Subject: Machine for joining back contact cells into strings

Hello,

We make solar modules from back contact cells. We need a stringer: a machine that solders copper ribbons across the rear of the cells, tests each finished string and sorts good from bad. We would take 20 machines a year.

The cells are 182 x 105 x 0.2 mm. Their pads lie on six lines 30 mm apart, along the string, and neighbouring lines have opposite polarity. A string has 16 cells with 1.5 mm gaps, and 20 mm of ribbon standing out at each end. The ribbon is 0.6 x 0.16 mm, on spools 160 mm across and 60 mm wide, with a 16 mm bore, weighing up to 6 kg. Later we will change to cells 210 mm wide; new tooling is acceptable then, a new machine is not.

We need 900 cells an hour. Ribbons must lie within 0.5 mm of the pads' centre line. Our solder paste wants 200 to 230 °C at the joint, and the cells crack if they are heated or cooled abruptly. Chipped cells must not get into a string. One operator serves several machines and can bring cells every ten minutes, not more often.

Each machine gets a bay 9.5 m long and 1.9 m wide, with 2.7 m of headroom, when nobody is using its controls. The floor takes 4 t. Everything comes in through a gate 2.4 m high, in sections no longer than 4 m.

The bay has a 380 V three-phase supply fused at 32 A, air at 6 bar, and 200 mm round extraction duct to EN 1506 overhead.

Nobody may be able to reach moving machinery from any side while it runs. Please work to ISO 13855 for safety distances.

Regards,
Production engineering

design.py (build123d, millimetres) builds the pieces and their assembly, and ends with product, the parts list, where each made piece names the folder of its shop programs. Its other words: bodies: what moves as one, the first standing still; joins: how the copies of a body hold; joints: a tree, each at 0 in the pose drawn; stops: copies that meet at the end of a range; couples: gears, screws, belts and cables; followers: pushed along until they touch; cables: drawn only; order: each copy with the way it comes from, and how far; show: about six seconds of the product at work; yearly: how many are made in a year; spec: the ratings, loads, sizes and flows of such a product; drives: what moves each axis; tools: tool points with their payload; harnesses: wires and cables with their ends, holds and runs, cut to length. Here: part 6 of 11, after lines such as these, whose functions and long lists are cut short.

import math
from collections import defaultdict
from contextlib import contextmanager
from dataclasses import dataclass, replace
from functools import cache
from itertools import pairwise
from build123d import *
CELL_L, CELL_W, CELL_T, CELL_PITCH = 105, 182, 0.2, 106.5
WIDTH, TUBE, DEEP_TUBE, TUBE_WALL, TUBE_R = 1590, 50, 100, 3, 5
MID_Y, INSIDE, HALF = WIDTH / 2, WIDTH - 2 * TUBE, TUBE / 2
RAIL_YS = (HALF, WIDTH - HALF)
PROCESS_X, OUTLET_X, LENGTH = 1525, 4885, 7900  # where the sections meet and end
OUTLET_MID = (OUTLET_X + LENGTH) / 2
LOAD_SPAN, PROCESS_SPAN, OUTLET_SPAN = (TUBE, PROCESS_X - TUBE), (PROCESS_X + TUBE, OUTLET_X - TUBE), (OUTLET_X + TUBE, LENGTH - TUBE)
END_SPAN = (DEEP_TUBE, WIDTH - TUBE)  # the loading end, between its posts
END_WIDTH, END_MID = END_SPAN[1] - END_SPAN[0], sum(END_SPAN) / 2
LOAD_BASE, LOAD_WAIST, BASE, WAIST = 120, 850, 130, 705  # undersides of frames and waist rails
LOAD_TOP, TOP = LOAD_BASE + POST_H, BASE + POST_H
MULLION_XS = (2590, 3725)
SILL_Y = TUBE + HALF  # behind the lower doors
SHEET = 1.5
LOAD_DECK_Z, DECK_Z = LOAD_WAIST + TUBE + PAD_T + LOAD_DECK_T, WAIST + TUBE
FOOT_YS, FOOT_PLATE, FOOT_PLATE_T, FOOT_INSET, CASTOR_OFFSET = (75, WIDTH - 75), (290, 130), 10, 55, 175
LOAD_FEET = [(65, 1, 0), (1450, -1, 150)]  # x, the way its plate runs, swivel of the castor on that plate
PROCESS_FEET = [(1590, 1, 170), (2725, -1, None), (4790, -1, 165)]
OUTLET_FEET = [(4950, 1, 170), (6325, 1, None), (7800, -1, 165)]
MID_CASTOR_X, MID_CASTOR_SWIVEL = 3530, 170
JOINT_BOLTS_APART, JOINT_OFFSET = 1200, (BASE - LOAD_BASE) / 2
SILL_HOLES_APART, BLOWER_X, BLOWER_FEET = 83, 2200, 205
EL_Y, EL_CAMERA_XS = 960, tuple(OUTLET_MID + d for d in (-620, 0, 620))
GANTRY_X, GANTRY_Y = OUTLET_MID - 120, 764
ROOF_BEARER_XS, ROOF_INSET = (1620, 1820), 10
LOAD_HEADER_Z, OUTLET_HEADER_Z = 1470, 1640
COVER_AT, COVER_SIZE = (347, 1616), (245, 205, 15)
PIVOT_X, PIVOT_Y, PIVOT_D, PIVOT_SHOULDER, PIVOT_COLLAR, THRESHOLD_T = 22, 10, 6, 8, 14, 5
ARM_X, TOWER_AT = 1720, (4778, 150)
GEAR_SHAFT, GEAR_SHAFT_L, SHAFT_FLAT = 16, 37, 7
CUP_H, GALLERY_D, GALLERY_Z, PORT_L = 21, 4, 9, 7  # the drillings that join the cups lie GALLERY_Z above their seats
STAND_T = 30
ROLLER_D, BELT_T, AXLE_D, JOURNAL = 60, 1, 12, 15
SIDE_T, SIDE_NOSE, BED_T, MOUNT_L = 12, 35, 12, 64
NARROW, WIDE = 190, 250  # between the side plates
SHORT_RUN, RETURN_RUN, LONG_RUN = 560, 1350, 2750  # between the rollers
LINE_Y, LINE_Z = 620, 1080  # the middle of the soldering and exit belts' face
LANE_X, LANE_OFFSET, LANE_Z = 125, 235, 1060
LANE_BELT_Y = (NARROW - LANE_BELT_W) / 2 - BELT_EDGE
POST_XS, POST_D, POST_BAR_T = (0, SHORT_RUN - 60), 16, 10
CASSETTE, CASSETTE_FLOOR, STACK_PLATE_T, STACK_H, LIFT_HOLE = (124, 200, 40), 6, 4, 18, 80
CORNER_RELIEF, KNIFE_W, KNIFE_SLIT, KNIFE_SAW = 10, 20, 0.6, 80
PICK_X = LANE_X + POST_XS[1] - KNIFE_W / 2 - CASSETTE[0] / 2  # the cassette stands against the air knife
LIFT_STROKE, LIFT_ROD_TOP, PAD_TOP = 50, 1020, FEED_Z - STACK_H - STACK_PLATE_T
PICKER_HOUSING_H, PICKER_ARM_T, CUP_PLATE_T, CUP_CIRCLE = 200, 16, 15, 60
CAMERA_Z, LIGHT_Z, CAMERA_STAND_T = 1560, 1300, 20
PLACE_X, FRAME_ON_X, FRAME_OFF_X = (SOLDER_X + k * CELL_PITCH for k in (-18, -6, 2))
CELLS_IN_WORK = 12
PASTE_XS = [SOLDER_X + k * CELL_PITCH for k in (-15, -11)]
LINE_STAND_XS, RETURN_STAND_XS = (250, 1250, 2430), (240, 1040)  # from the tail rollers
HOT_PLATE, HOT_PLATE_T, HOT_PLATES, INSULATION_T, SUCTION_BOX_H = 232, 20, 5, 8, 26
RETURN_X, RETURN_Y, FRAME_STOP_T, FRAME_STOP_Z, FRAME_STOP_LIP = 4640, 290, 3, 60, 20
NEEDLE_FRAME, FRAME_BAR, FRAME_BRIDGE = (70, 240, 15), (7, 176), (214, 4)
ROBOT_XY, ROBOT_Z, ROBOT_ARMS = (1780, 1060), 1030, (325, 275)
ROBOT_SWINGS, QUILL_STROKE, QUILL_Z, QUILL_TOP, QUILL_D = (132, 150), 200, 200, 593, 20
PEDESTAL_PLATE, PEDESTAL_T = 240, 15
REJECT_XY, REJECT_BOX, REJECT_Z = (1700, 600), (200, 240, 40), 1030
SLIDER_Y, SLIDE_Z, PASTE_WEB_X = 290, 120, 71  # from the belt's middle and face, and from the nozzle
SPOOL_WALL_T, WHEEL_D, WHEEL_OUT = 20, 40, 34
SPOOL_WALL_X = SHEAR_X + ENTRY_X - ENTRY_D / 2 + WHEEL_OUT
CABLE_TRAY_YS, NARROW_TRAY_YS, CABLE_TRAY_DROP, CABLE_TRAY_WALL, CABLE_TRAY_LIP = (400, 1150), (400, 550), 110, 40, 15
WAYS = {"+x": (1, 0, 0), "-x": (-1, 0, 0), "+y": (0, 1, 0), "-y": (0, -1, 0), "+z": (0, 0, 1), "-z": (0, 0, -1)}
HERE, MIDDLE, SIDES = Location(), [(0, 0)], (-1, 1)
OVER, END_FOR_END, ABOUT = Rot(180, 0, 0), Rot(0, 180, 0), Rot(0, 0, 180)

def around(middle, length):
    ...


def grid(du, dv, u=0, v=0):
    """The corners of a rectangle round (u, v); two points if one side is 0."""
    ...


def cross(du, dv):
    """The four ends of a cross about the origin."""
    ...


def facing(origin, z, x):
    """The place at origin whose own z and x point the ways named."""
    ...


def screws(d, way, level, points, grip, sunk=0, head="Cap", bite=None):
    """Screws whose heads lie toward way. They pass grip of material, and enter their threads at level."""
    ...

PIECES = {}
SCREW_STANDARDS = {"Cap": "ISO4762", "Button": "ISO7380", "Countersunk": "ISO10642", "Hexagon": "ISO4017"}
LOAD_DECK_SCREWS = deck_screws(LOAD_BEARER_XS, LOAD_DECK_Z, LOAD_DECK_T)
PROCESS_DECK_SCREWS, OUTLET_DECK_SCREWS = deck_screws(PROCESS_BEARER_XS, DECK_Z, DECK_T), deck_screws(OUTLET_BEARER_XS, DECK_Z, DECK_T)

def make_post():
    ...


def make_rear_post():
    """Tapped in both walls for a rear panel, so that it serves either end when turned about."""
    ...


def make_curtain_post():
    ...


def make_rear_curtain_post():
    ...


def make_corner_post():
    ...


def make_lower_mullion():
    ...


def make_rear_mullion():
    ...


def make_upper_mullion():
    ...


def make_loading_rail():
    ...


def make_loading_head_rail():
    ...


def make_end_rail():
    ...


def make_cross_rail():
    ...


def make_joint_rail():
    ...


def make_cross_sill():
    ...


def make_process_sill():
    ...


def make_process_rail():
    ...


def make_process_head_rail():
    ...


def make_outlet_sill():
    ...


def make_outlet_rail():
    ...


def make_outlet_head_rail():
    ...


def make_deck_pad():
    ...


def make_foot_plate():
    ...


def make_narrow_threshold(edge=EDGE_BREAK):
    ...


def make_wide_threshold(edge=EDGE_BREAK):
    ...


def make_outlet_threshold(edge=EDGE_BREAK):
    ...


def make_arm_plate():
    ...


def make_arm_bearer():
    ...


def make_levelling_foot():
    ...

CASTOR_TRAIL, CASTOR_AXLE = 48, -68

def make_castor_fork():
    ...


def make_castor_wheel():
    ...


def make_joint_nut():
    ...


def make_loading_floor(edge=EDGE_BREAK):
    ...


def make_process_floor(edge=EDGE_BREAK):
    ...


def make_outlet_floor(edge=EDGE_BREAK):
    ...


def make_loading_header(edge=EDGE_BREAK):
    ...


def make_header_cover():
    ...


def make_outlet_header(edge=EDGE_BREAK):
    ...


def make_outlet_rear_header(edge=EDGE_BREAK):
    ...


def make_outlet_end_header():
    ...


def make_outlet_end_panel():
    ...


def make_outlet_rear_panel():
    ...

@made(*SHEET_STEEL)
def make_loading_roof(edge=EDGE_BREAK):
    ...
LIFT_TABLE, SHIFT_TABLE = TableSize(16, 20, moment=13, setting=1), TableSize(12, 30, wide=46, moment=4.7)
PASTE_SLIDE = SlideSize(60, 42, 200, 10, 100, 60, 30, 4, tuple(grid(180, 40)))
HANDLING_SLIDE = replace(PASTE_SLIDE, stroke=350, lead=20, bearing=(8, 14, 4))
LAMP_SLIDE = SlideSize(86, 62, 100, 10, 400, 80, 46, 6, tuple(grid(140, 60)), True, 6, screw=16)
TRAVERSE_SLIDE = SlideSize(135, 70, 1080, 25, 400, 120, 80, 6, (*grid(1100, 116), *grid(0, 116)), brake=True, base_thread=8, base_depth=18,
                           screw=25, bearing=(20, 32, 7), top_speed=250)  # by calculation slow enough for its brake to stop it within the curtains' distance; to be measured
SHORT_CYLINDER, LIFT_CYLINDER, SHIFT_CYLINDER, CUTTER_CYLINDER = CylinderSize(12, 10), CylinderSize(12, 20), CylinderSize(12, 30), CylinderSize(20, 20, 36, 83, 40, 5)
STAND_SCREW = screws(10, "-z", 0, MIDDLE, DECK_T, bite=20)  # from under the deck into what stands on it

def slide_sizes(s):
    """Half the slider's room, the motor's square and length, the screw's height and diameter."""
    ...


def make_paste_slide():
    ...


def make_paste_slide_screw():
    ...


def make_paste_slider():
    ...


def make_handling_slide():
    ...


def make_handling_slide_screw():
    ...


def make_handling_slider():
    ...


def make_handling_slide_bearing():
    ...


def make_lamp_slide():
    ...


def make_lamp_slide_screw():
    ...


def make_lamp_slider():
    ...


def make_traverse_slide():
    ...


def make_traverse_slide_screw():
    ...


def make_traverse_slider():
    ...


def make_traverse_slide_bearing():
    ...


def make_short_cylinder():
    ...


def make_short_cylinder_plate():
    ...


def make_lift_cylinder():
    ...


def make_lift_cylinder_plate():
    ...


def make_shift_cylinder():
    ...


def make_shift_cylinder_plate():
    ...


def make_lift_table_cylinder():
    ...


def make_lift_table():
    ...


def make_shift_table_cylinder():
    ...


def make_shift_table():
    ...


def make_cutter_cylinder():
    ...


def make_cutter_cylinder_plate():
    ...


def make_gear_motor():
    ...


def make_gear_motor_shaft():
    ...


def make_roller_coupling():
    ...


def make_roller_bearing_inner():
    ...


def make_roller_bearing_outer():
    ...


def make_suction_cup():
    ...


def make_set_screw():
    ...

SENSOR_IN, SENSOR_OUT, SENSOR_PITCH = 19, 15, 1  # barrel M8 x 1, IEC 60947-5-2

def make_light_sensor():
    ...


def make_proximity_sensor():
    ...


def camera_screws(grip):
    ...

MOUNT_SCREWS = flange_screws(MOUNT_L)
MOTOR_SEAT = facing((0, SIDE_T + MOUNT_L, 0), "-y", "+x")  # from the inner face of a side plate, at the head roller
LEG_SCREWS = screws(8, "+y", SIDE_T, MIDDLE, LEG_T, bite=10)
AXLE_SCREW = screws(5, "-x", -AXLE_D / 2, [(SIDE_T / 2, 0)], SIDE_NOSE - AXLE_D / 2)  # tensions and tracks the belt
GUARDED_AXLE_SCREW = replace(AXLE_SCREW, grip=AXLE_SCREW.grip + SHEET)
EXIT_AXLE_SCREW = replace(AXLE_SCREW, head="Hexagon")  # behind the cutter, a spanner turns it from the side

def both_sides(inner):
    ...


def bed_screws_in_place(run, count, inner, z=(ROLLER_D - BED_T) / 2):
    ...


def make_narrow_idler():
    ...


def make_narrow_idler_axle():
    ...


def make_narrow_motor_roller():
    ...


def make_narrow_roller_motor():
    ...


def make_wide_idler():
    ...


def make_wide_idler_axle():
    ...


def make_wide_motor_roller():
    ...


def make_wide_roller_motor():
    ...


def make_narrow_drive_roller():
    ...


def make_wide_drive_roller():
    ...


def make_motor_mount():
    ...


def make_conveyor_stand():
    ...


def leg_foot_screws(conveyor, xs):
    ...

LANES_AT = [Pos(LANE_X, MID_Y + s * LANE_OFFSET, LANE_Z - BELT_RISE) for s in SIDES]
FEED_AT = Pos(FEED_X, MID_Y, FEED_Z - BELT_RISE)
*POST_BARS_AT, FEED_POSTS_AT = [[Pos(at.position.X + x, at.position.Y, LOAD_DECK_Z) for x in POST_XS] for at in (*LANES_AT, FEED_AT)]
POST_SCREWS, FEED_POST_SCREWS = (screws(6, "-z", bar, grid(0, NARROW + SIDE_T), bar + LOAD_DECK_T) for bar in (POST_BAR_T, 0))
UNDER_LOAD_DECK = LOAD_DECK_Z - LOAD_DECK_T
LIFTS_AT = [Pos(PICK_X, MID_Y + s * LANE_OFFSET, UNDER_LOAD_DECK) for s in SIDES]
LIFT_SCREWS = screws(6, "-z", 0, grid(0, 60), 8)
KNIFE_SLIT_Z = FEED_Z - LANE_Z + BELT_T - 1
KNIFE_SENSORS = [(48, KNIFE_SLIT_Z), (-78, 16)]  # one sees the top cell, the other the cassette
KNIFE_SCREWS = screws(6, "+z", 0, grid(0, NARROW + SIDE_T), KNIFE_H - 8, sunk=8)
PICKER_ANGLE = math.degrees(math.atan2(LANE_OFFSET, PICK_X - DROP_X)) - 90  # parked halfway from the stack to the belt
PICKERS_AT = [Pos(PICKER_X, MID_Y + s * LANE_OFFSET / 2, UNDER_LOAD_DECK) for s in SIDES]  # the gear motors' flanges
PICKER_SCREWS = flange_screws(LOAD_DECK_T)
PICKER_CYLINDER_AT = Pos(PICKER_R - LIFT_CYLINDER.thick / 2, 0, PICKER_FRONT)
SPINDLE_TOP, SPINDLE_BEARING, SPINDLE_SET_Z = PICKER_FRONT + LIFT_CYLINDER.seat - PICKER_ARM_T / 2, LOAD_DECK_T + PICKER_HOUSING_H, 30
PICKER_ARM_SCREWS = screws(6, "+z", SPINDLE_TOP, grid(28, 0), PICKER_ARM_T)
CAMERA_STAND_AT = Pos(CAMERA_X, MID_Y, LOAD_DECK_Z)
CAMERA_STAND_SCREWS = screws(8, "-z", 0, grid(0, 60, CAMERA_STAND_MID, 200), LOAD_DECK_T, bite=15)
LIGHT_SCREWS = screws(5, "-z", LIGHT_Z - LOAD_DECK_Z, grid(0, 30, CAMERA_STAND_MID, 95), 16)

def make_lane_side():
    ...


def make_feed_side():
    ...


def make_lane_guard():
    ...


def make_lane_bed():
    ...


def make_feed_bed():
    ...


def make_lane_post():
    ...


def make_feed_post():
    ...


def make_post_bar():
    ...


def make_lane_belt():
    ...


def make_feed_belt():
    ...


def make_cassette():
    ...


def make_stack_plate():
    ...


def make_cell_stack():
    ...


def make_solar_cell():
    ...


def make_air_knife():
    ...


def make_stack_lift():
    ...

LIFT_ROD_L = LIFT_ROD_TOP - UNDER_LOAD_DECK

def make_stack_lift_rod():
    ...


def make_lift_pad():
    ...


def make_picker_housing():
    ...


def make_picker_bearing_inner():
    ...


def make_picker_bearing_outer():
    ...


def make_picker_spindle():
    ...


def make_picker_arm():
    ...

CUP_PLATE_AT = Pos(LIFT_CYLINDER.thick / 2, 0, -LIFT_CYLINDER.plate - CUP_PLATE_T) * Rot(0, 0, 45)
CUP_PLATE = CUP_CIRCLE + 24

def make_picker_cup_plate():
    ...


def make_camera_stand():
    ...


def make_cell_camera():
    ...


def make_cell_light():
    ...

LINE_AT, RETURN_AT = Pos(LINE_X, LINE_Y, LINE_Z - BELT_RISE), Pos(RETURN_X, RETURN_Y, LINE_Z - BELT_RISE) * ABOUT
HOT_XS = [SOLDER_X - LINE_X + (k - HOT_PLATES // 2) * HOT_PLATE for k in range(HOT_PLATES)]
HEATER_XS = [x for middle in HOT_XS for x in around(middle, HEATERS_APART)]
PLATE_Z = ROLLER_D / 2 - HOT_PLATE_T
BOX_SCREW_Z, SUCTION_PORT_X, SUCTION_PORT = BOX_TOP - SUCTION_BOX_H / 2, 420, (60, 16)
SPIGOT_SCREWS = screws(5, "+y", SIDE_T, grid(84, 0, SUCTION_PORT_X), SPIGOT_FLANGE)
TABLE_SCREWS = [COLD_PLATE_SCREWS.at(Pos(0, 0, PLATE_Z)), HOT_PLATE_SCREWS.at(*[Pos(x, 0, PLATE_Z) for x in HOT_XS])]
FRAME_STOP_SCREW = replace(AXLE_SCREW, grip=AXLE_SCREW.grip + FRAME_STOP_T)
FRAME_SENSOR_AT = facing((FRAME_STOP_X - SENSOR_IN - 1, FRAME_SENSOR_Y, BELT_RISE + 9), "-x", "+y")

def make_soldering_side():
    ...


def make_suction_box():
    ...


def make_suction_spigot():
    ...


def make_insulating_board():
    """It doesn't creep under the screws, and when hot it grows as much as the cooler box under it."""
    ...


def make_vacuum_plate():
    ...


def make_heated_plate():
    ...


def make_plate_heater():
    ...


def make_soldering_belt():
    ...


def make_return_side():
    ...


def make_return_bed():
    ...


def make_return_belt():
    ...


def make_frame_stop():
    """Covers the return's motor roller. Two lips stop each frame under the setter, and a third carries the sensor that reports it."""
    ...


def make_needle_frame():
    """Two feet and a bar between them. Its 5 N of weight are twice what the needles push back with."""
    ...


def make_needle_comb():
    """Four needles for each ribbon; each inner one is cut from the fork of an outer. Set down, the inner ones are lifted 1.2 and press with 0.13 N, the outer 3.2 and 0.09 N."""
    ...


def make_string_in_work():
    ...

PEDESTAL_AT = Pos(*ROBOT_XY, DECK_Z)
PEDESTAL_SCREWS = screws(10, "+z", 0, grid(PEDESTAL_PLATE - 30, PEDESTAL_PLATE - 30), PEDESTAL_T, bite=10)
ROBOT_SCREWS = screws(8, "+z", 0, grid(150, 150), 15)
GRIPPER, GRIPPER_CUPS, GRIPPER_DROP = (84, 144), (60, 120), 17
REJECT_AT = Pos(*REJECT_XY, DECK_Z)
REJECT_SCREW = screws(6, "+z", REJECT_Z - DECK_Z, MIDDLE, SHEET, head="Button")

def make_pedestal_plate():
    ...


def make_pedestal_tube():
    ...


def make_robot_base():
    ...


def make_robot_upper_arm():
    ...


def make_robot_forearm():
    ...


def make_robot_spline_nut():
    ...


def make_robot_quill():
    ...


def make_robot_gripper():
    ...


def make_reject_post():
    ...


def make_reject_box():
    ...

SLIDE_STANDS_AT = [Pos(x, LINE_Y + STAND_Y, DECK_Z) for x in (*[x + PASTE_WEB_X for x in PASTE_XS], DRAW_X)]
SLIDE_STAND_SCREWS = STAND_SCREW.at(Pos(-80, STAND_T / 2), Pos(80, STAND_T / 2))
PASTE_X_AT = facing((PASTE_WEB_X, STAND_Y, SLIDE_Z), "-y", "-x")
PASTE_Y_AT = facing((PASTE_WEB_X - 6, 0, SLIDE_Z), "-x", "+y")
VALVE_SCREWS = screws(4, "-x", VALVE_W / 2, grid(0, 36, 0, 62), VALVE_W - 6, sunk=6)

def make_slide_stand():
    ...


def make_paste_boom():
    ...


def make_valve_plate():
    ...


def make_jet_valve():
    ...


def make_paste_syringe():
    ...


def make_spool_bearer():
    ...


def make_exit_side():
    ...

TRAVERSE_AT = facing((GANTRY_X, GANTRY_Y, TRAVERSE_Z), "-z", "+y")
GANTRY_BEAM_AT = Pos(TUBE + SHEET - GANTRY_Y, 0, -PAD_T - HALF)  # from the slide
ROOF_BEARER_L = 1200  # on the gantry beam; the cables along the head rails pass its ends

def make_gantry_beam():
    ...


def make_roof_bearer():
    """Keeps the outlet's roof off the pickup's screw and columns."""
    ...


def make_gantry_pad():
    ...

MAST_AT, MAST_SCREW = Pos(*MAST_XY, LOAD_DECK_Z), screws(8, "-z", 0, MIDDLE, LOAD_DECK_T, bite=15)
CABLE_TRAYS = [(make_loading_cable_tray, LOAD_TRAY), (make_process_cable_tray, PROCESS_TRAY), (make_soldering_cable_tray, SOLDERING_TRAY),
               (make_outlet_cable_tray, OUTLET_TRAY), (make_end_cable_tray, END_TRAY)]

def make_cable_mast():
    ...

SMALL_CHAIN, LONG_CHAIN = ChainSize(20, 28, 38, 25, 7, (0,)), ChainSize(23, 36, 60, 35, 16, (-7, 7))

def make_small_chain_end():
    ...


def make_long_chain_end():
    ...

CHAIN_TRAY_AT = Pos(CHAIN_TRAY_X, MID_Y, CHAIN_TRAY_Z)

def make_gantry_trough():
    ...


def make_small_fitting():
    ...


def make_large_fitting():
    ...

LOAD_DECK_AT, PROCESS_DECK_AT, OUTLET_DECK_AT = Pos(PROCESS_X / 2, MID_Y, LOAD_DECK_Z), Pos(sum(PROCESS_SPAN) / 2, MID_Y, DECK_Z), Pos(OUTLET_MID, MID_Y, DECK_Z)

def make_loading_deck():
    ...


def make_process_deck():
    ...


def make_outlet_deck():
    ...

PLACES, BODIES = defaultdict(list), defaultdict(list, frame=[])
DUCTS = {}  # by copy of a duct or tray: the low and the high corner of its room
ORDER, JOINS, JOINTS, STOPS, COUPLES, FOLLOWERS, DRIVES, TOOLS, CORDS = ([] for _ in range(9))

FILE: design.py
@dataclass(frozen=True)
class Site:
    """A module's origin, and the body that carries what is fitted there."""
    origin: Location
    body: str

    def at(self, place):
        return Site(self.origin * place, self.body)

    def point(self, x=0, y=0, z=0):
        return [round(v, 3) for v in (self.origin * Pos(x, y, z)).position]

    def way(self, way):
        return [round(v, 6) for v in (self.origin * Pos(*WAYS[way])).position - self.origin.position]

    def copy(self, piece, place=HERE):
        PLACES[piece].append(self.origin * place)
        BODIES[self.body].append(f"{piece}-{len(PLACES[piece])}")
        return BODIES[self.body][-1]

    def step(self, copies, way="+z", travel=30):
        """way is a direction, a word for what is made in place, or moves (direction, travel) from the place outward."""
        if isinstance(way, list):
            ORDER.append({"put": copies, "path": [[round(far * v, 3) for v in self.way(toward)] for toward, far in way]})
        else:
            ORDER.append({"put": copies, "from": self.way(way), "travel": travel} if way in WAYS else {"put": copies, "in_place": way})

    def fit(self, make, place=HERE, way="+z", travel=30, **joins):
        """Fits one copy, which comes from way. weld=[copies], snap=[copies] and the like say what it is joined to."""
        name = self.copy(make.piece, place)
        self.step([name], way, travel)
        JOINS.extend([name, other, how] for how, others in joins.items() for other in others)
        return name

    def fit_unit(self, parts, way="+z", travel=30):
        """Fits the parts (site, piece) of one bought unit in one step."""
        names = [site.copy(make.piece) for site, make in parts]
        self.step(names, way, travel)
        return names

    def screw(self, s, *then):
        piece = f"{s.head} screw M{s.d}x{s.length}"
        PIECES[piece] = {"bought": f"{SCREW_STANDARDS[s.head]} M{s.d}x{s.length}"}
        names = [self.copy(piece, seat * Pos(0, 0, s.grip)) for seat in s.seats]
        out = max(WAYS, key=lambda way: Vector(WAYS[way]).dot(s.seats[0].z_axis.direction))
        self.step(names, [(out, s.length + s.sunk + 1), *then])
        return names

    def joint(self, name, kind, way, span=None, at=(0, 0, 0), **more):
        """Adds a joint, and gives this site on the body that it moves."""
        JOINTS.append({"name": name, "type": kind, "on": self.body, "moves": name, "at": self.point(*at), "axis": self.way(way), **({"range": list(span)} if span else {}), **more})
        return Site(self.origin, name)

    def held_by(self, holder):
        next(j for j in JOINTS if j["name"] == self.body)["holds_by"] = holder

    def stops(self, at, *between):
        STOPS.append({"joint": self.body, "at": at, "between": list(between)})

    def driven(self, by, rated, peak, speed, brake=False, part=""):
        DRIVES.append({"joint": self.body + part, "by": list(by), "rated": rated, "peak": peak, "speed": speed, "brake": brake})

    def carries(self, kg, *at):
        TOOLS.append({"on": next(c for c in reversed(BODIES[self.body]) if "folder" in PIECES[c.rpartition("-")[0]]), "at": self.point(*at), "payload_kg": kg})


@contextmanager
def built_aside(name, site, *moves):
    """What is fitted inside this block is built on the bench, and comes in as one by the moves (way, travel), listed from its place outward."""
    first = len(ORDER)
    yield
    steps = [{"put": ORDER[first]["put"]}, *ORDER[first + 1:]]
    ORDER[first:] = [{"group": name, "steps": steps}]
    site.step(["@" + name], list(moves))


FLOOR = Site(HERE, "frame")


def long_side(y, z, x=0):
    """The place of a front piece, or of the same piece turned over at the rear."""
    return Pos(x, y, z) * (OVER if y > MID_Y else HERE)


def weld_across(make, x, z, members, turn=HERE, y=TUBE):
    return FLOOR.fit(make, Pos(x, y, z) * turn, travel=100, weld=members)


def weld_bearers(make_tray, tray, rails):
    """The deck's bearers with their pads, and the cable tray under them."""
    xs, ys, z, bearer_xs = tray
    bearers = []
    for x in bearer_xs:
        bearers.append(weld_across(make_cross_rail, x, z + CABLE_TRAY_DROP + HALF, rails))
        FLOOR.fit(make_deck_pad, Pos(x, MID_Y, z + CABLE_TRAY_DROP + TUBE), weld=bearers[-1:])
    DUCTS[FLOOR.fit(make_tray, Pos(0, 0, z), "-z", weld=bearers)] = tuple(zip(xs, ys, (z, z + CABLE_TRAY_DROP)))


def weld_foot_plates(feet, base, sills):
    plates = []
    for x, side, swivel in feet:
        for y, member in zip(FOOT_YS, sills):
            site = FLOOR.at(Pos(x, y, base) * (HERE if side > 0 else ABOUT))
            site.fit(make_foot_plate, way="-z", weld=[member])
            plates.append((x, y, side, swivel))
    return plates


def fit_castor(x, y, base, swivel):
    site = FLOOR.at(Pos(x, y, base - FOOT_PLATE_T) * Rot(0, 0, swivel))
    site.fit_unit([(site, make_castor_fork), (site.at(Pos(-CASTOR_TRAIL, 0, CASTOR_AXLE)), make_castor_wheel)], "-z", 12)


def fit_feet(plates, base):
    for x, y, side, swivel in plates:
        FLOOR.fit(make_levelling_foot, Pos(x, y, 0), "-z", 60)
        if swivel is not None:
            fit_castor(x + side * CASTOR_OFFSET, y, base, swivel)


def weld_loading_frame():
    right_x = PROCESS_X - HALF
    corner = FLOOR.fit(make_corner_post, Pos(HALF, DEEP_TUBE / 2, LOAD_BASE))
    end = [weld_across(make_end_rail, x, z + HALF, [corner], y=END_SPAN[0]) for x, z in ((HALF, LOAD_BASE), (HALF, LOAD_WAIST), (HALF + SHEET, LOAD_TOP - TUBE))]
    left = [corner, FLOOR.fit(make_rear_post, Pos(HALF, RAIL_YS[1], LOAD_BASE), "+y", weld=end)]
    levels = ((make_loading_rail, LOAD_BASE + HALF), (make_loading_rail, LOAD_WAIST + HALF), (make_loading_head_rail, LOAD_TOP - TUBE))
    sills, waists, heads = ([FLOOR.fit(make, long_side(y, z, TUBE), weld=[post]) for y, post in zip(RAIL_YS, left)] for make, z in levels)
    right = [FLOOR.fit(make, Pos(right_x, y, LOAD_BASE) * ABOUT, "+x", weld=rails) for make, y, *rails in zip((make_post, make_rear_post), RAIL_YS, sills, waists, heads)]
    for z in (LOAD_BASE + HALF, LOAD_TOP - HALF):
        weld_across(make_joint_rail, right_x, z, right, END_FOR_END)
    weld_across(make_cross_rail, right_x, LOAD_WAIST + HALF, right)
    weld_bearers(*CABLE_TRAYS[0], waists)
    plates = weld_foot_plates(LOAD_FEET, LOAD_BASE, sills)
    FLOOR.fit(make_loading_floor, Pos(TUBE, 0, LOAD_BASE + TUBE), weld=sills)
    panel = FLOOR.fit(make_loading_header, facing((0, END_MID, LOAD_HEADER_Z), "+z", "-y"), "-x", 60, weld=[*left, end[2]])
    FLOOR.fit(make_header_cover, facing((-COVER_SIZE[2], *COVER_AT), "+z", "-y"), "-x", weld=[panel])
    return plates


def weld_long_frame(span, rails, mullion_xs, sill_xs, trays, thresholds, last):
    """The process or outlet frame. The last section has its head rails behind headers, and no joint at its far end."""
    make_sill, make_waist, make_head = rails
    posts = (make_curtain_post, make_rear_curtain_post) if last else (make_post, make_rear_post)
    left_x, right_x, back = span[0] - HALF, span[1] + HALF, SHEET * last
    left = [FLOOR.fit(make, Pos(left_x, y, BASE), "+x") for y, make in zip(RAIL_YS, posts)]
    low, _, _ = (weld_across(make, left_x, z + HALF, left) for make, z in ((make_joint_rail, BASE), (make_cross_rail, WAIST), (make_joint_rail, TOP - TUBE)))
    sills = [FLOOR.fit(make_sill, Pos(span[0], y, BASE + HALF), weld=[low]) for y in (SILL_Y, WIDTH - SILL_Y)]
    waists, heads, right = [], [], []
    for y, post, member, out in zip(RAIL_YS, left, sills, SIDES):
        way = "-y" if out < 0 else "+y"
        under = [FLOOR.fit(make_lower_mullion if last or out < 0 else make_rear_mullion, Pos(x, y, BASE), way, weld=[member]) for x in mullion_xs]
        waists.append(FLOOR.fit(make_waist, long_side(y, WAIST + HALF, span[0]), weld=[post, *under]))
        over = [FLOOR.fit(make_upper_mullion, Pos(x, y, DECK_Z), weld=waists[-1:]) for x in mullion_xs if not last]
        heads.append(FLOOR.fit(make_head, long_side(y - out * back, TOP - TUBE, span[0]), weld=[post, *over]))
        right.append(FLOOR.fit(posts[out > 0], Pos(right_x, y, BASE) * (ABOUT if out > 0 and not last else HERE), "+x", weld=[waists[-1], heads[-1]]))
        edges = [left_x, *mullion_xs, right_x]
        for k, make in enumerate(thresholds[out > 0]):
            turn = (ABOUT if out > 0 else HERE) * (END_FOR_END if k else HERE)
            FLOOR.fit(make, Pos(sum(edges[k:k + 2]) / 2, y + out * HALF, BASE + TUBE_R + THRESHOLD_T / 2) * turn, way, weld=[member])
    make_end = make_cross_rail if last else make_joint_rail
    far = [weld_across(make_end, right_x, BASE + HALF, [*right, *sills]), weld_across(make_cross_rail, right_x, WAIST + HALF, right)]
    far.append(weld_across(make_end, right_x, TOP - HALF, right))
    for x in sill_xs:
        weld_across(make_cross_sill, x, BASE + HALF, sills, y=2 * TUBE)
    for tray in trays:
        weld_bearers(*tray, waists)
    return left, right, sills, heads, far


def weld_process_frame():
    rails = (make_process_sill, make_process_rail, make_process_head_rail)
    thresholds = ([make_narrow_threshold, make_wide_threshold, make_wide_threshold], [])
    _, _, sills, heads, _ = weld_long_frame(PROCESS_SPAN, rails, MULLION_XS, around(BLOWER_X, BLOWER_FEET), CABLE_TRAYS[1:3], thresholds, False)
    bearers = [weld_across(make, x, TOP - HALF, heads) for make, x in zip((make_cross_rail, make_arm_bearer), ROOF_BEARER_XS)]
    FLOOR.fit(make_arm_plate, Pos(ARM_X, MID_Y, TOP), weld=bearers)
    weld_across(make_spool_bearer, SPOOL_WALL_X + SPOOL_WALL_T + HALF, TOP - HALF, heads)
    weld_foot_plates([(MID_CASTOR_X + CASTOR_OFFSET, -1, None)], BASE, sills)
    plates = weld_foot_plates(PROCESS_FEET, BASE, sills)
    FLOOR.fit(make_process_floor, Pos(PROCESS_SPAN[0], 0, BASE + TUBE), weld=sills)
    return plates


def weld_outlet_frame():
    rails = (make_outlet_sill, make_outlet_rail, make_outlet_head_rail)
    left, right, sills, heads, far = weld_long_frame(OUTLET_SPAN, rails, [OUTLET_MID], EL_CAMERA_XS, CABLE_TRAYS[3:], ([make_outlet_threshold] * 2, []), True)
    gantry = FLOOR.at(TRAVERSE_AT)
    beam = gantry.fit(make_gantry_beam, GANTRY_BEAM_AT, "-z", 110, weld=heads)
    gantry.fit(make_gantry_pad, weld=[beam])
    weld_across(make_roof_bearer, GANTRY_X, TOP - HALF, [beam], y=MID_Y - ROOF_BEARER_L / 2)
    FLOOR.fit(make_gantry_trough, CHAIN_TRAY_AT, "-z", weld=heads)
    plates = weld_foot_plates(OUTLET_FEET, BASE, sills)
    FLOOR.fit(make_outlet_floor, Pos(OUTLET_SPAN[0], 0, BASE + TUBE), weld=sills)
    for make, place, head in zip((make_outlet_header, make_outlet_rear_header), (Pos(OUTLET_MID, 0), Pos(OUTLET_MID, WIDTH) * ABOUT), heads):
        FLOOR.at(place).fit(make, Pos(0, 0, OUTLET_HEADER_Z), "-y", 60, weld=[head])
    end = FLOOR.at(facing((LENGTH, MID_Y, 0), "+z", "+y"))
    end.fit(make_outlet_end_header, Pos(0, 0, (TOP - TUBE + OUTLET_HEADER_Z) / 2), "-y", 60, weld=[*right, far[2]])
    end.fit(make_outlet_end_panel, Pos(0, 0, (BASE + TUBE + WAIST) / 2), "-y", weld=[*right, *far[:2]])
    for x, post in ((OUTLET_X + HALF, left[1]), (LENGTH - HALF, right[1])):
        FLOOR.fit(make_outlet_rear_panel, Pos((x + OUTLET_MID) / 2, WIDTH, (BASE + TUBE_R + WAIST) / 2) * ABOUT, "+y", 60, weld=[post, "Outlet rail-2"])
    return plates


def build_frames():
    with built_aside("process section", FLOOR, ("+z", 50)):
        fit_feet(weld_process_frame(), BASE)
        for y in FOOT_YS:
            fit_castor(MID_CASTOR_X, y, BASE, MID_CASTOR_SWIVEL)
        FLOOR.fit(make_process_deck, PROCESS_DECK_AT, [("+z", 30), ("+x", OUTLET_X - PROCESS_X)])
        FLOOR.screw(PROCESS_DECK_SCREWS)
    with built_aside("loading section", FLOOR, ("-x", 200)):
        fit_feet(weld_loading_frame(), LOAD_BASE)
        FLOOR.fit(make_loading_deck, LOAD_DECK_AT, "-x", PROCESS_X)
        FLOOR.screw(LOAD_DECK_SCREWS)
    with built_aside("outlet section", FLOOR, ("+x", 200)):
        fit_feet(weld_outlet_frame(), BASE)
        FLOOR.fit(make_outlet_deck, OUTLET_DECK_AT, [("+z", 30), ("+x", LENGTH - OUTLET_X)])
        FLOOR.screw(OUTLET_DECK_SCREWS)
    for x in (PROCESS_X, OUTLET_X):
        for z in (BASE + HALF, TOP - HALF):
            points, from_below = grid(JOINT_BOLTS_APART, 0, MID_Y, z - JOINT_OFFSET), ("-z", 100)
            FLOOR.screw(screws(10, "-x", x + TUBE, points, 2 * TUBE, bite=10), from_below)
            for point in points:
                FLOOR.fit(make_joint_nut, facing((x + TUBE, *point), "+x", "+y"), [("+x", 11), from_below])


SLIDE_PARTS = {PASTE_SLIDE: (make_paste_slide, make_paste_slide_screw, make_paste_slider), LAMP_SLIDE: (make_lamp_slide, make_lamp_slide_screw, make_lamp_slider),
               HANDLING_SLIDE: (make_handling_slide, make_handling_slide_screw, make_handling_slider, *[make_handling_slide_bearing] * 2),
               TRAVERSE_SLIDE: (make_traverse_slide, make_traverse_slide_screw, make_traverse_slider, *[make_traverse_slide_bearing] * 2)}
CYLINDER_PARTS = {SHORT_CYLINDER: (make_short_cylinder, make_short_cylinder_plate), LIFT_CYLINDER: (make_lift_cylinder, make_lift_cylinder_plate),
                  SHIFT_CYLINDER: (make_shift_cylinder, make_shift_cylinder_plate), CUTTER_CYLINDER: (make_cutter_cylinder, make_cutter_cylinder_plate),
                  LIFT_TABLE: (make_lift_table_cylinder, make_lift_table), SHIFT_TABLE: (make_shift_table_cylinder, make_shift_table)}
SERVO_RPM, SCREW_EFFICIENCY, AIR_MPA = 3000, 0.9, 0.6
GEAR_MOTOR_TORQUE = (6, 18)  # rated and peak, N m


def screw_thrust(watts, lead):
    return round(SCREW_EFFICIENCY * watts / (lead * SERVO_RPM / 60000))


def fit_slide(site, name, s, place, grip, at=0, way="+z", **more):
    """Screws a slide onto a plate of thickness grip, its slider at from mid-stroke. Gives the site on the slider."""
    base = site.at(place)
    moving = base.joint(name, "slide", "+x", (-s.stroke / 2 - at, s.stroke / 2 - at), (at, 0, s.height), **more)
    turning = base.joint(name + " screw", "hinge", "+x", at=(0, 0, slide_sizes(s)[3]))
    case, screw, nut, *_ = base.fit_unit(zip((base, turning, moving.at(Pos(at, 0, 0)), base, base.at(ABOUT)), SLIDE_PARTS[s]), way, 20)
    base.screw(s.base_screws(grip))
    COUPLES.append({"follows": turning.body, "drive": name, "ratio": -360 / s.lead, "between": [screw, nut], "unit": True})
    moving.driven((case, screw), screw_thrust(s.watts, s.lead), 3 * screw_thrust(s.watts, s.lead), min(s.lead * SERVO_RPM / 60, s.top_speed), s.brake)
    return Site(site.origin, name)


def fit_cylinder(site, name, c, place, fit_tool, out=0, spare=0):
    """Screws on a guided cylinder whose plate stands out so far, and whose tool lands with stroke to spare. fit_tool first puts the tool on that plate."""
    base = site.at(place)
    moving = base.joint(name, "slide", "-z", (-out, c.stroke - out - spare), (c.thick / 2, 0, 0))
    force = round(AIR_MPA * c.pistons * math.pi * c.bore ** 2 / 4)
    with built_aside(name, base, ("+x", 10)):
        moving.driven(base.fit_unit(zip((base, moving.at(Pos(0, 0, -out))), CYLINDER_PARTS[c])), force, force, 300)
        fit_tool(moving)
    base.screw(c.body_screws)


def carrying(make, fixing, place=HERE):
    """A tool of one piece for fit_cylinder."""
    def fit_tool(plate):
        plate.fit(make, place, "-z")
        plate.screw(fixing)
    return fit_tool


def fit_chain(seat, run, make_chain, make_bracket):
    """The chain on the frame; its moving end, and the bracket to which that is screwed, on the body of seat."""
    bed = FLOOR.at(seat.origin * run.place)
    bed.fit(make_chain, travel=20)
    bed.screw(run.size.screws)
    seat.fit(make_long_chain_end if run.size is LONG_CHAIN else make_small_chain_end, run.end_place, travel=25)
    seat.fit(make_bracket, travel=20)
    seat.screw(run.fixing)
    seat.screw(run.end_screws)


def fit_stands(site, xs):
    site.fit_unit([(site.at(Pos(x, 0, 0)), make_conveyor_stand) for x in xs])
    site.screw(leg_foot_screws(HERE, xs))


def screw_to_stands(site, xs):
    for side in both_sides(WIDE):
        site.screw(LEG_SCREWS.at(*[Pos(x, 0, 0) * side for x in xs]))


def fit_frame_stop(site):
    site.fit(make_frame_stop, way="-x", travel=100)
    site.screw(FRAME_STOP_SCREW.at(*both_sides(WIDE)))
    site.fit(make_proximity_sensor, FRAME_SENSOR_AT, [("-x", SENSOR_IN + 3), ("+y", WIDE)])


def build_conveyor(site, name, run, inner, make_side, fit_bed, fixing, belts, geared=0, make_guard=None):
    """Bed, rollers, sides and belts. geared: the side, -1 or 1 in y, on which a gear motor drives it; 0 for a motor roller. Gives the belts."""
    head, narrow = site.at(Pos(run, 0, 0) * (OVER if geared < 0 else HERE)), inner == NARROW
    driving = Site(head.origin, site.joint(name, "hinge", "+y", at=(run, 0, 0)).body)
    idling = site.joint(name + " idler", "hinge", "+y")
    sides = [site.at(side) for side in both_sides(inner)]
    seat = facing((run, 0, 0), "+y", "+x")

    def fit_bearing(side, way):
        side.fit_unit([(side.at(seat), make_roller_bearing_outer), (Site(side.origin * seat, name), make_roller_bearing_inner)], way, 40)

    fit_bed(site)
    sides[0].fit(make_side, way="+y")
    site.screw(fixing[0])
    _, idler = site.fit_unit(zip((site, idling), (make_narrow_idler_axle, make_narrow_idler) if narrow else (make_wide_idler_axle, make_wide_idler)), "-y")
    if geared:
        fit_bearing(sides[0], "-y")
        roller = driving.fit(make_narrow_drive_roller if narrow else make_wide_drive_roller, way="-y" if geared > 0 else "+y", travel=40)
        fit_bearing(sides[1], "+y")
        JOINS.extend([race, roller, "press"] for race in BODIES[name] if race != roller)
    else:
        axle, roller = site.fit_unit(zip((head, driving), (make_narrow_roller_motor, make_narrow_motor_roller) if narrow else (make_wide_roller_motor, make_wide_motor_roller)), "-y")
        driving.driven((axle, roller), 1.2, 3, 380)
    sides[1].fit(make_side, way="+y", travel=40)
    site.screw(fixing[1])
    loops = [site.fit(make, Pos(0, y, 0), "wound") for make, y in belts]
    if make_guard:
        site.fit(make_guard, way="-x", travel=150)
    site.screw((GUARDED_AXLE_SCREW if make_guard else EXIT_AXLE_SCREW if make_side is make_exit_side else AXLE_SCREW).at(*both_sides(inner)))
    COUPLES.append({"follows": idling.body, "drive": name, "between": [idler, roller], "belt": loops[0]})
    if geared:
        flange = head.at(Pos(0, inner / 2, 0) * MOTOR_SEAT)
        output = Site(flange.origin, name)
        hubs = output.fit(make_roller_coupling, Pos(0, 0, MOUNT_L - 3) * OVER, "-z", clamp=[roller])
        flange.fit(make_motor_mount, way="-z", travel=MOUNT_L)
        motor = flange.fit_unit([(flange.at(ABOUT if geared > 0 else HERE), make_gear_motor), (output, make_gear_motor_shaft)], "-z", 40)
        JOINS.append([hubs, motor[1], "clamp"])
        flange.screw(MOUNT_SCREWS)
        driving.driven(motor, *GEAR_MOTOR_TORQUE, 1850)
    elif narrow:
        site.screw(AXLE_SCREW.at(Pos(run, 0, 0) * END_FOR_END).at(*both_sides(inner)))
    else:
        fit_frame_stop(head.at(ABOUT))
    return loops


def fit_short_conveyor(name, place, fixing, make_side, make_bed, make_post, belts, geared=0, make_guard=None):
    site = FLOOR.at(place)
    with built_aside(name, site, ("+z", 100)):
        loops = build_conveyor(site, name, SHORT_RUN, NARROW, make_side, lambda s: s.fit(make_bed), bed_screws_in_place(SHORT_RUN, 2, NARROW), belts, geared, make_guard)
        for seat in fixing.seats:
            FLOOR.fit(make_post, Pos(seat.position), "-z", 12)
    FLOOR.screw(fixing, ("-z", 60))
    return loops


def fit_lane(number, lane, bars, lift):
    for bar in bars:
        FLOOR.fit(make_post_bar, bar)
    belts = [(make_lane_belt, s * LANE_BELT_Y) for s in SIDES]
    loops = fit_short_conveyor(f"lane {number}", lane, POST_SCREWS.at(*bars), make_lane_side, make_lane_bed, make_lane_post, belts, 0, make_lane_guard)
    knife = FLOOR.at(lane * Pos(POST_XS[1], 0, ROLLER_D / 2))
    knife.fit(make_air_knife)
    knife.screw(KNIFE_SCREWS)
    knife.fit(make_large_fitting, facing((KNIFE_W / 2, 0, KNIFE_SLIT_Z), "+x", "+y"), "+x", 8)
    for point in KNIFE_SENSORS:
        knife.fit(make_light_sensor, facing((KNIFE_W / 2, *point), "+x", "+y"), "+x", 22)
    base = FLOOR.at(lift)
    ram = base.joint(f"stack lift {number}", "slide", "+z", (STACK_H - LIFT_STROKE, STACK_H))
    ram.driven(base.fit_unit([(base, make_stack_lift), (ram, make_stack_lift_rod)], [("-z", 320), ("-y", 800)]), 150, 200, 50, True)
    base.screw(LIFT_SCREWS, ("-z", 60))
    pad = ram.fit(make_lift_pad, Pos(0, 0, LIFT_ROD_L), travel=100)
    ram.carries(1, 0, 0, PAD_TOP - UNDER_LOAD_DECK)
    y = lane.position.Y
    cassette, drop = FLOOR.fit(make_cassette, Pos(PICK_X, y, LANE_Z), travel=50, rests=loops), LANE_Z + CASSETTE_FLOOR - PAD_TOP
    raised = FLOOR.at(Pos(PICK_X, y, PAD_TOP)).joint(f"stack {number}", "slide", "+z", (drop, STACK_H), lifts_off=True)
    plate = raised.fit(make_stack_plate, travel=50)
    raised.fit(make_cell_stack, Pos(0, 0, STACK_PLATE_T), travel=50, rests=[plate])
    raised.stops(drop, plate, cassette)
    FOLLOWERS.append({"joint": raised.body, "between": [plate, pad], "toward": -1})


def fit_picker(number, place, side):
    base = FLOOR.at(place * Rot(0, 0, side * PICKER_ANGLE))
    arm = base.joint(f"picker {number}", "hinge", "+z" if side < 0 else "-z", (-90, 90), (0, 0, SPINDLE_BEARING))
    housing = base.fit(make_picker_housing)
    arm.driven(base.fit_unit([(base.at(Rot(0, 0, -90) if side > 0 else HERE), make_gear_motor), (arm, make_gear_motor_shaft)], [("-z", 240), ("-y", 800)]), *GEAR_MOTOR_TORQUE, 360)
    base.screw(PICKER_SCREWS, ("-z", 200))
    seat = Pos(0, 0, SPINDLE_BEARING - 12)
    outer, race = base.fit_unit([(base.at(seat), make_picker_bearing_outer), (arm.at(seat), make_picker_bearing_inner)])
    JOINS.append([outer, housing, "press"])
    arm.fit(make_picker_spindle, travel=SPINDLE_BEARING, press=[race])
    arm.fit(make_set_screw, facing((SHAFT_FLAT + 5, 0, SPINDLE_SET_Z), "+x", "+y"), "+x")
    arm.fit(make_picker_arm, Pos(0, 0, SPINDLE_TOP))
    arm.screw(PICKER_ARM_SCREWS)

    def cups(site):
        plate = site.at(CUP_PLATE_AT)
        plate.fit(make_picker_cup_plate, way="-z")
        site.screw(LIFT_CYLINDER.plate_screws(CUP_PLATE_T))
        plate.fit_unit([(plate.at(Pos(x, y)), make_suction_cup) for x, y in cross(CUP_CIRCLE, CUP_CIRCLE)], "-z", 6)
        plate.fit(make_set_screw, facing((0, CUP_PLATE / 2, GALLERY_Z), "+y", "+x"), "+y", 8)  # plugs the gallery
        plate.fit(make_small_fitting, facing((CUP_PLATE / 2, 0, GALLERY_Z), "+x", "+y"), "+x", 8)
        plate.carries(0.05, 0, 0, -CUP_H)

    fit_cylinder(arm, f"picker {number} stroke", LIFT_CYLINDER, PICKER_CYLINDER_AT, cups)

def fit_loading():
    for number, lane in enumerate(zip(LANES_AT, POST_BARS_AT, LIFTS_AT), 1):
        fit_lane(number, *lane)
    fit_short_conveyor("feed belt", FEED_AT, FEED_POST_SCREWS.at(*FEED_POSTS_AT), make_feed_side, make_feed_bed, make_feed_post, [(make_feed_belt, 0)], -1)
    FLOOR.at(FEED_AT).fit(make_small_fitting, facing((SHORT_RUN / 2, NARROW / 2, (ROLLER_D - BED_T) / 2), "+y", "+x"), "+y", 20)
    for number, (place, side) in enumerate(zip(PICKERS_AT, SIDES), 1):
        fit_picker(number, place, side)
    stand_on_deck(FLOOR.at(MAST_AT), make_cable_mast, MAST_SCREW)
    stand = FLOOR.at(CAMERA_STAND_AT)
    stand.fit(make_camera_stand)
    stand.screw(CAMERA_STAND_SCREWS, ("-z", 70))
    stand.fit(make_cell_light, Pos(0, 0, LIGHT_Z - LOAD_DECK_Z), "-y")
    stand.screw(LIGHT_SCREWS)
    eye = stand.at(Pos(0, 0, CAMERA_Z - LOAD_DECK_Z))
    eye.fit(make_cell_camera, way="-x")
    eye.screw(camera_screws(CAMERA_STAND_T))


def fit_needle_frame(x, y, loops):
    site = FLOOR.at(Pos(x, y, LINE_Z))
    with built_aside(f"needle frame {len(PLACES['Needle frame']) + 1}", site, ("+z", 30)):
        site.fit(make_needle_comb, Pos(0, 0, NEEDLE_FRAME[2]), weld=[site.fit(make_needle_frame, rests=loops)])  # laser spot welds


def fit_soldering_table(site):
    site.fit(make_suction_box)
    site.fit(make_insulating_board)
    site.fit(make_vacuum_plate, Pos(0, 0, PLATE_Z))
    for x in HOT_XS:
        site.fit(make_heated_plate, Pos(x, 0, PLATE_Z))
    for fixing in TABLE_SCREWS:
        site.screw(fixing)


def fit_long_conveyor(name, place, run, stands, make_side, fit_bed, fixing, make_belt, geared):
    site = FLOOR.at(place)
    fit_stands(site, stands)
    with built_aside(name, site, ("+z", 200), ("+x" if geared else "-x", LENGTH - place.position.X + run * (not geared))):
        loops = build_conveyor(site, name, run, WIDE, make_side, fit_bed, fixing, [(make_belt, 0)], geared)
    screw_to_stands(site, stands)
    return loops


def fit_soldering_line():
    loops = fit_long_conveyor("soldering belt", LINE_AT, LONG_RUN, LINE_STAND_XS, make_soldering_side, fit_soldering_table, bed_screws_in_place(LONG_RUN, 3, WIDE, BOX_SCREW_Z), make_soldering_belt, 1)
    back = fit_long_conveyor("frame return", RETURN_AT, RETURN_RUN, RETURN_STAND_XS, make_return_side, lambda s: s.fit(make_return_bed), bed_screws_in_place(RETURN_RUN, 2, WIDE), make_return_belt, 0)
    side = FLOOR.at(LINE_AT * both_sides(WIDE)[0])
    side.fit(make_suction_spigot, way="+y")
    side.screw(SPIGOT_SCREWS)
    FLOOR.fit_unit([(FLOOR.at(LINE_AT * Pos(x, 0, PLATE_Z + HOT_PLATE_T / 2)), make_plate_heater) for x in HEATER_XS], "+y", WIDE + SIDE_T)
    FLOOR.fit(make_string_in_work, Pos(FRAME_ON_X + (CELLS_IN_WORK - 1) * CELL_PITCH / 2, LINE_Y, LINE_Z), rests=loops)
    for x in PASTE_XS:
        FLOOR.fit(make_solar_cell, Pos(x, LINE_Y, LINE_Z), rests=loops)
    for k in range(1, round((FRAME_OFF_X - FRAME_ON_X) / CELL_PITCH) + 1):
        fit_needle_frame(FRAME_ON_X + k * CELL_PITCH, LINE_Y, loops)
    for x in (FRAME_ON_X, FRAME_ON_X + 3 * CELL_PITCH):  # one waits and one is on its way back
        fit_needle_frame(x, RETURN_Y, back)


def robot_angles(x, y):
    """Shoulder and elbow angles that put the quill over (x, y); the shoulder's 0 points to the front."""
    dx, dy, (a, b) = x - ROBOT_XY[0], y - ROBOT_XY[1], ROBOT_ARMS
    elbow = -math.acos((dx * dx + dy * dy - a * a - b * b) / (2 * a * b))
    return math.degrees(math.atan2(dx, -dy) - math.atan2(b * math.sin(elbow), a + b * math.cos(elbow))), math.degrees(elbow)


ROBOT_POSE = robot_angles(PLACE_X, LINE_Y)


def fit_robot():
    pedestal, base = FLOOR.at(PEDESTAL_AT), FLOOR.at(Pos(*ROBOT_XY, ROBOT_Z) * Rot(0, 0, -90))
    with built_aside("robot pedestal", pedestal, ("+z", 30)):
        column = pedestal.fit(make_pedestal_tube, Pos(0, 0, PEDESTAL_T), weld=[pedestal.fit(make_pedestal_plate)])
        base.fit(make_pedestal_plate, Pos(0, 0, -PEDESTAL_T), weld=[column])
    pedestal.screw(PEDESTAL_SCREWS)
    spans = [(round(-swing - angle, 1), round(swing - angle, 1)) for swing, angle in zip(ROBOT_SWINGS, ROBOT_POSE)]
    upper = base.at(Rot(0, 0, ROBOT_POSE[0])).joint("robot shoulder", "hinge", "+z", spans[0], (0, 0, 195))
    fore = upper.at(Pos(ROBOT_ARMS[0], 0) * Rot(0, 0, ROBOT_POSE[1])).joint("robot elbow", "hinge", "+z", spans[1], (0, 0, 255))
    wrist = fore.at(Pos(ROBOT_ARMS[1], 0) * Rot(0, 0, 90 - sum(ROBOT_POSE))).joint("robot wrist", "hinge", "+z", (-360, 360), (0, 0, 262))
    quill = wrist.joint("robot quill", "slide", "+z", (-QUILL_STROKE, 0), (0, 0, 262))
    parts = base.fit_unit(zip((base, upper, fore, wrist, quill), (make_robot_base, make_robot_upper_arm, make_robot_forearm, make_robot_spline_nut, make_robot_quill)))
    base.screw(ROBOT_SCREWS)
    for k, (site, *rating) in enumerate(((upper, 50, 120, 420), (fore, 25, 60, 720), (wrist, 3, 9, 2000), (quill, 100, 300, 1100, True))):
        site.driven(parts[k:k + 2], *rating)
    hand = quill.at(Pos(0, 0, QUILL_Z))
    hand.fit(make_robot_gripper, way="-z")
    hand.fit(make_set_screw, facing((QUILL_D / 2 + 4, 0, 11), "+x", "+y"), "+x")
    hand.fit_unit([(hand.at(Pos(x, y, -GRIPPER_DROP)), make_suction_cup) for x, y in cross(*GRIPPER_CUPS)], "-z", 6)
    for way, point in (("+x", (GRIPPER[0] / 2, 0)), ("+y", (0, GRIPPER[1] / 2))):
        hand.fit(make_set_screw, facing((*point, GALLERY_Z - GRIPPER_DROP), way, "+z"), way, 8)  # plugs a gallery
    hand.carries(0.05, 0, 0, -GRIPPER_DROP - CUP_H)
    reject = FLOOR.at(REJECT_AT)
    stand_on_deck(reject, make_reject_post, STAND_SCREW)
    reject.fit(make_reject_box, Pos(0, 0, REJECT_Z - DECK_Z) * Rot(90, 0, 0))
    reject.screw(REJECT_SCREW)


def stand_on_deck(site, make, fixing, way="+z"):
    site.fit(make, way=way, travel=20)
    site.screw(fixing, ("-z", 80))


def fit_paste_head(number, x):
    site = FLOOR.at(Pos(x, LINE_Y, LINE_Z))
    stand_on_deck(FLOOR.at(SLIDE_STANDS_AT[number - 1]), make_slide_stand, SLIDE_STAND_SCREWS)
    boom = fit_slide(site, f"paste {number} x", PASTE_SLIDE, PASTE_X_AT, STAND_T)
    boom.fit(make_paste_boom, Pos(PASTE_WEB_X, 0, SLIDE_Z), "-y")
    boom.screw(PASTE_SLIDE.slider_screws(10).at(PASTE_X_AT))
    head = fit_slide(boom, f"paste {number} y", PASTE_SLIDE, PASTE_Y_AT, 12)
    head.fit(make_valve_plate, way="-x")
    head.screw(PASTE_SLIDE.slider_screws(8).at(PASTE_Y_AT))
    head.fit_unit([(head, make_jet_valve), (head.at(Pos(0, -42, 30)), make_paste_syringe)], "-x")
    head.screw(VALVE_SCREWS)
    head.carries(0.1, 0, 0, 4)
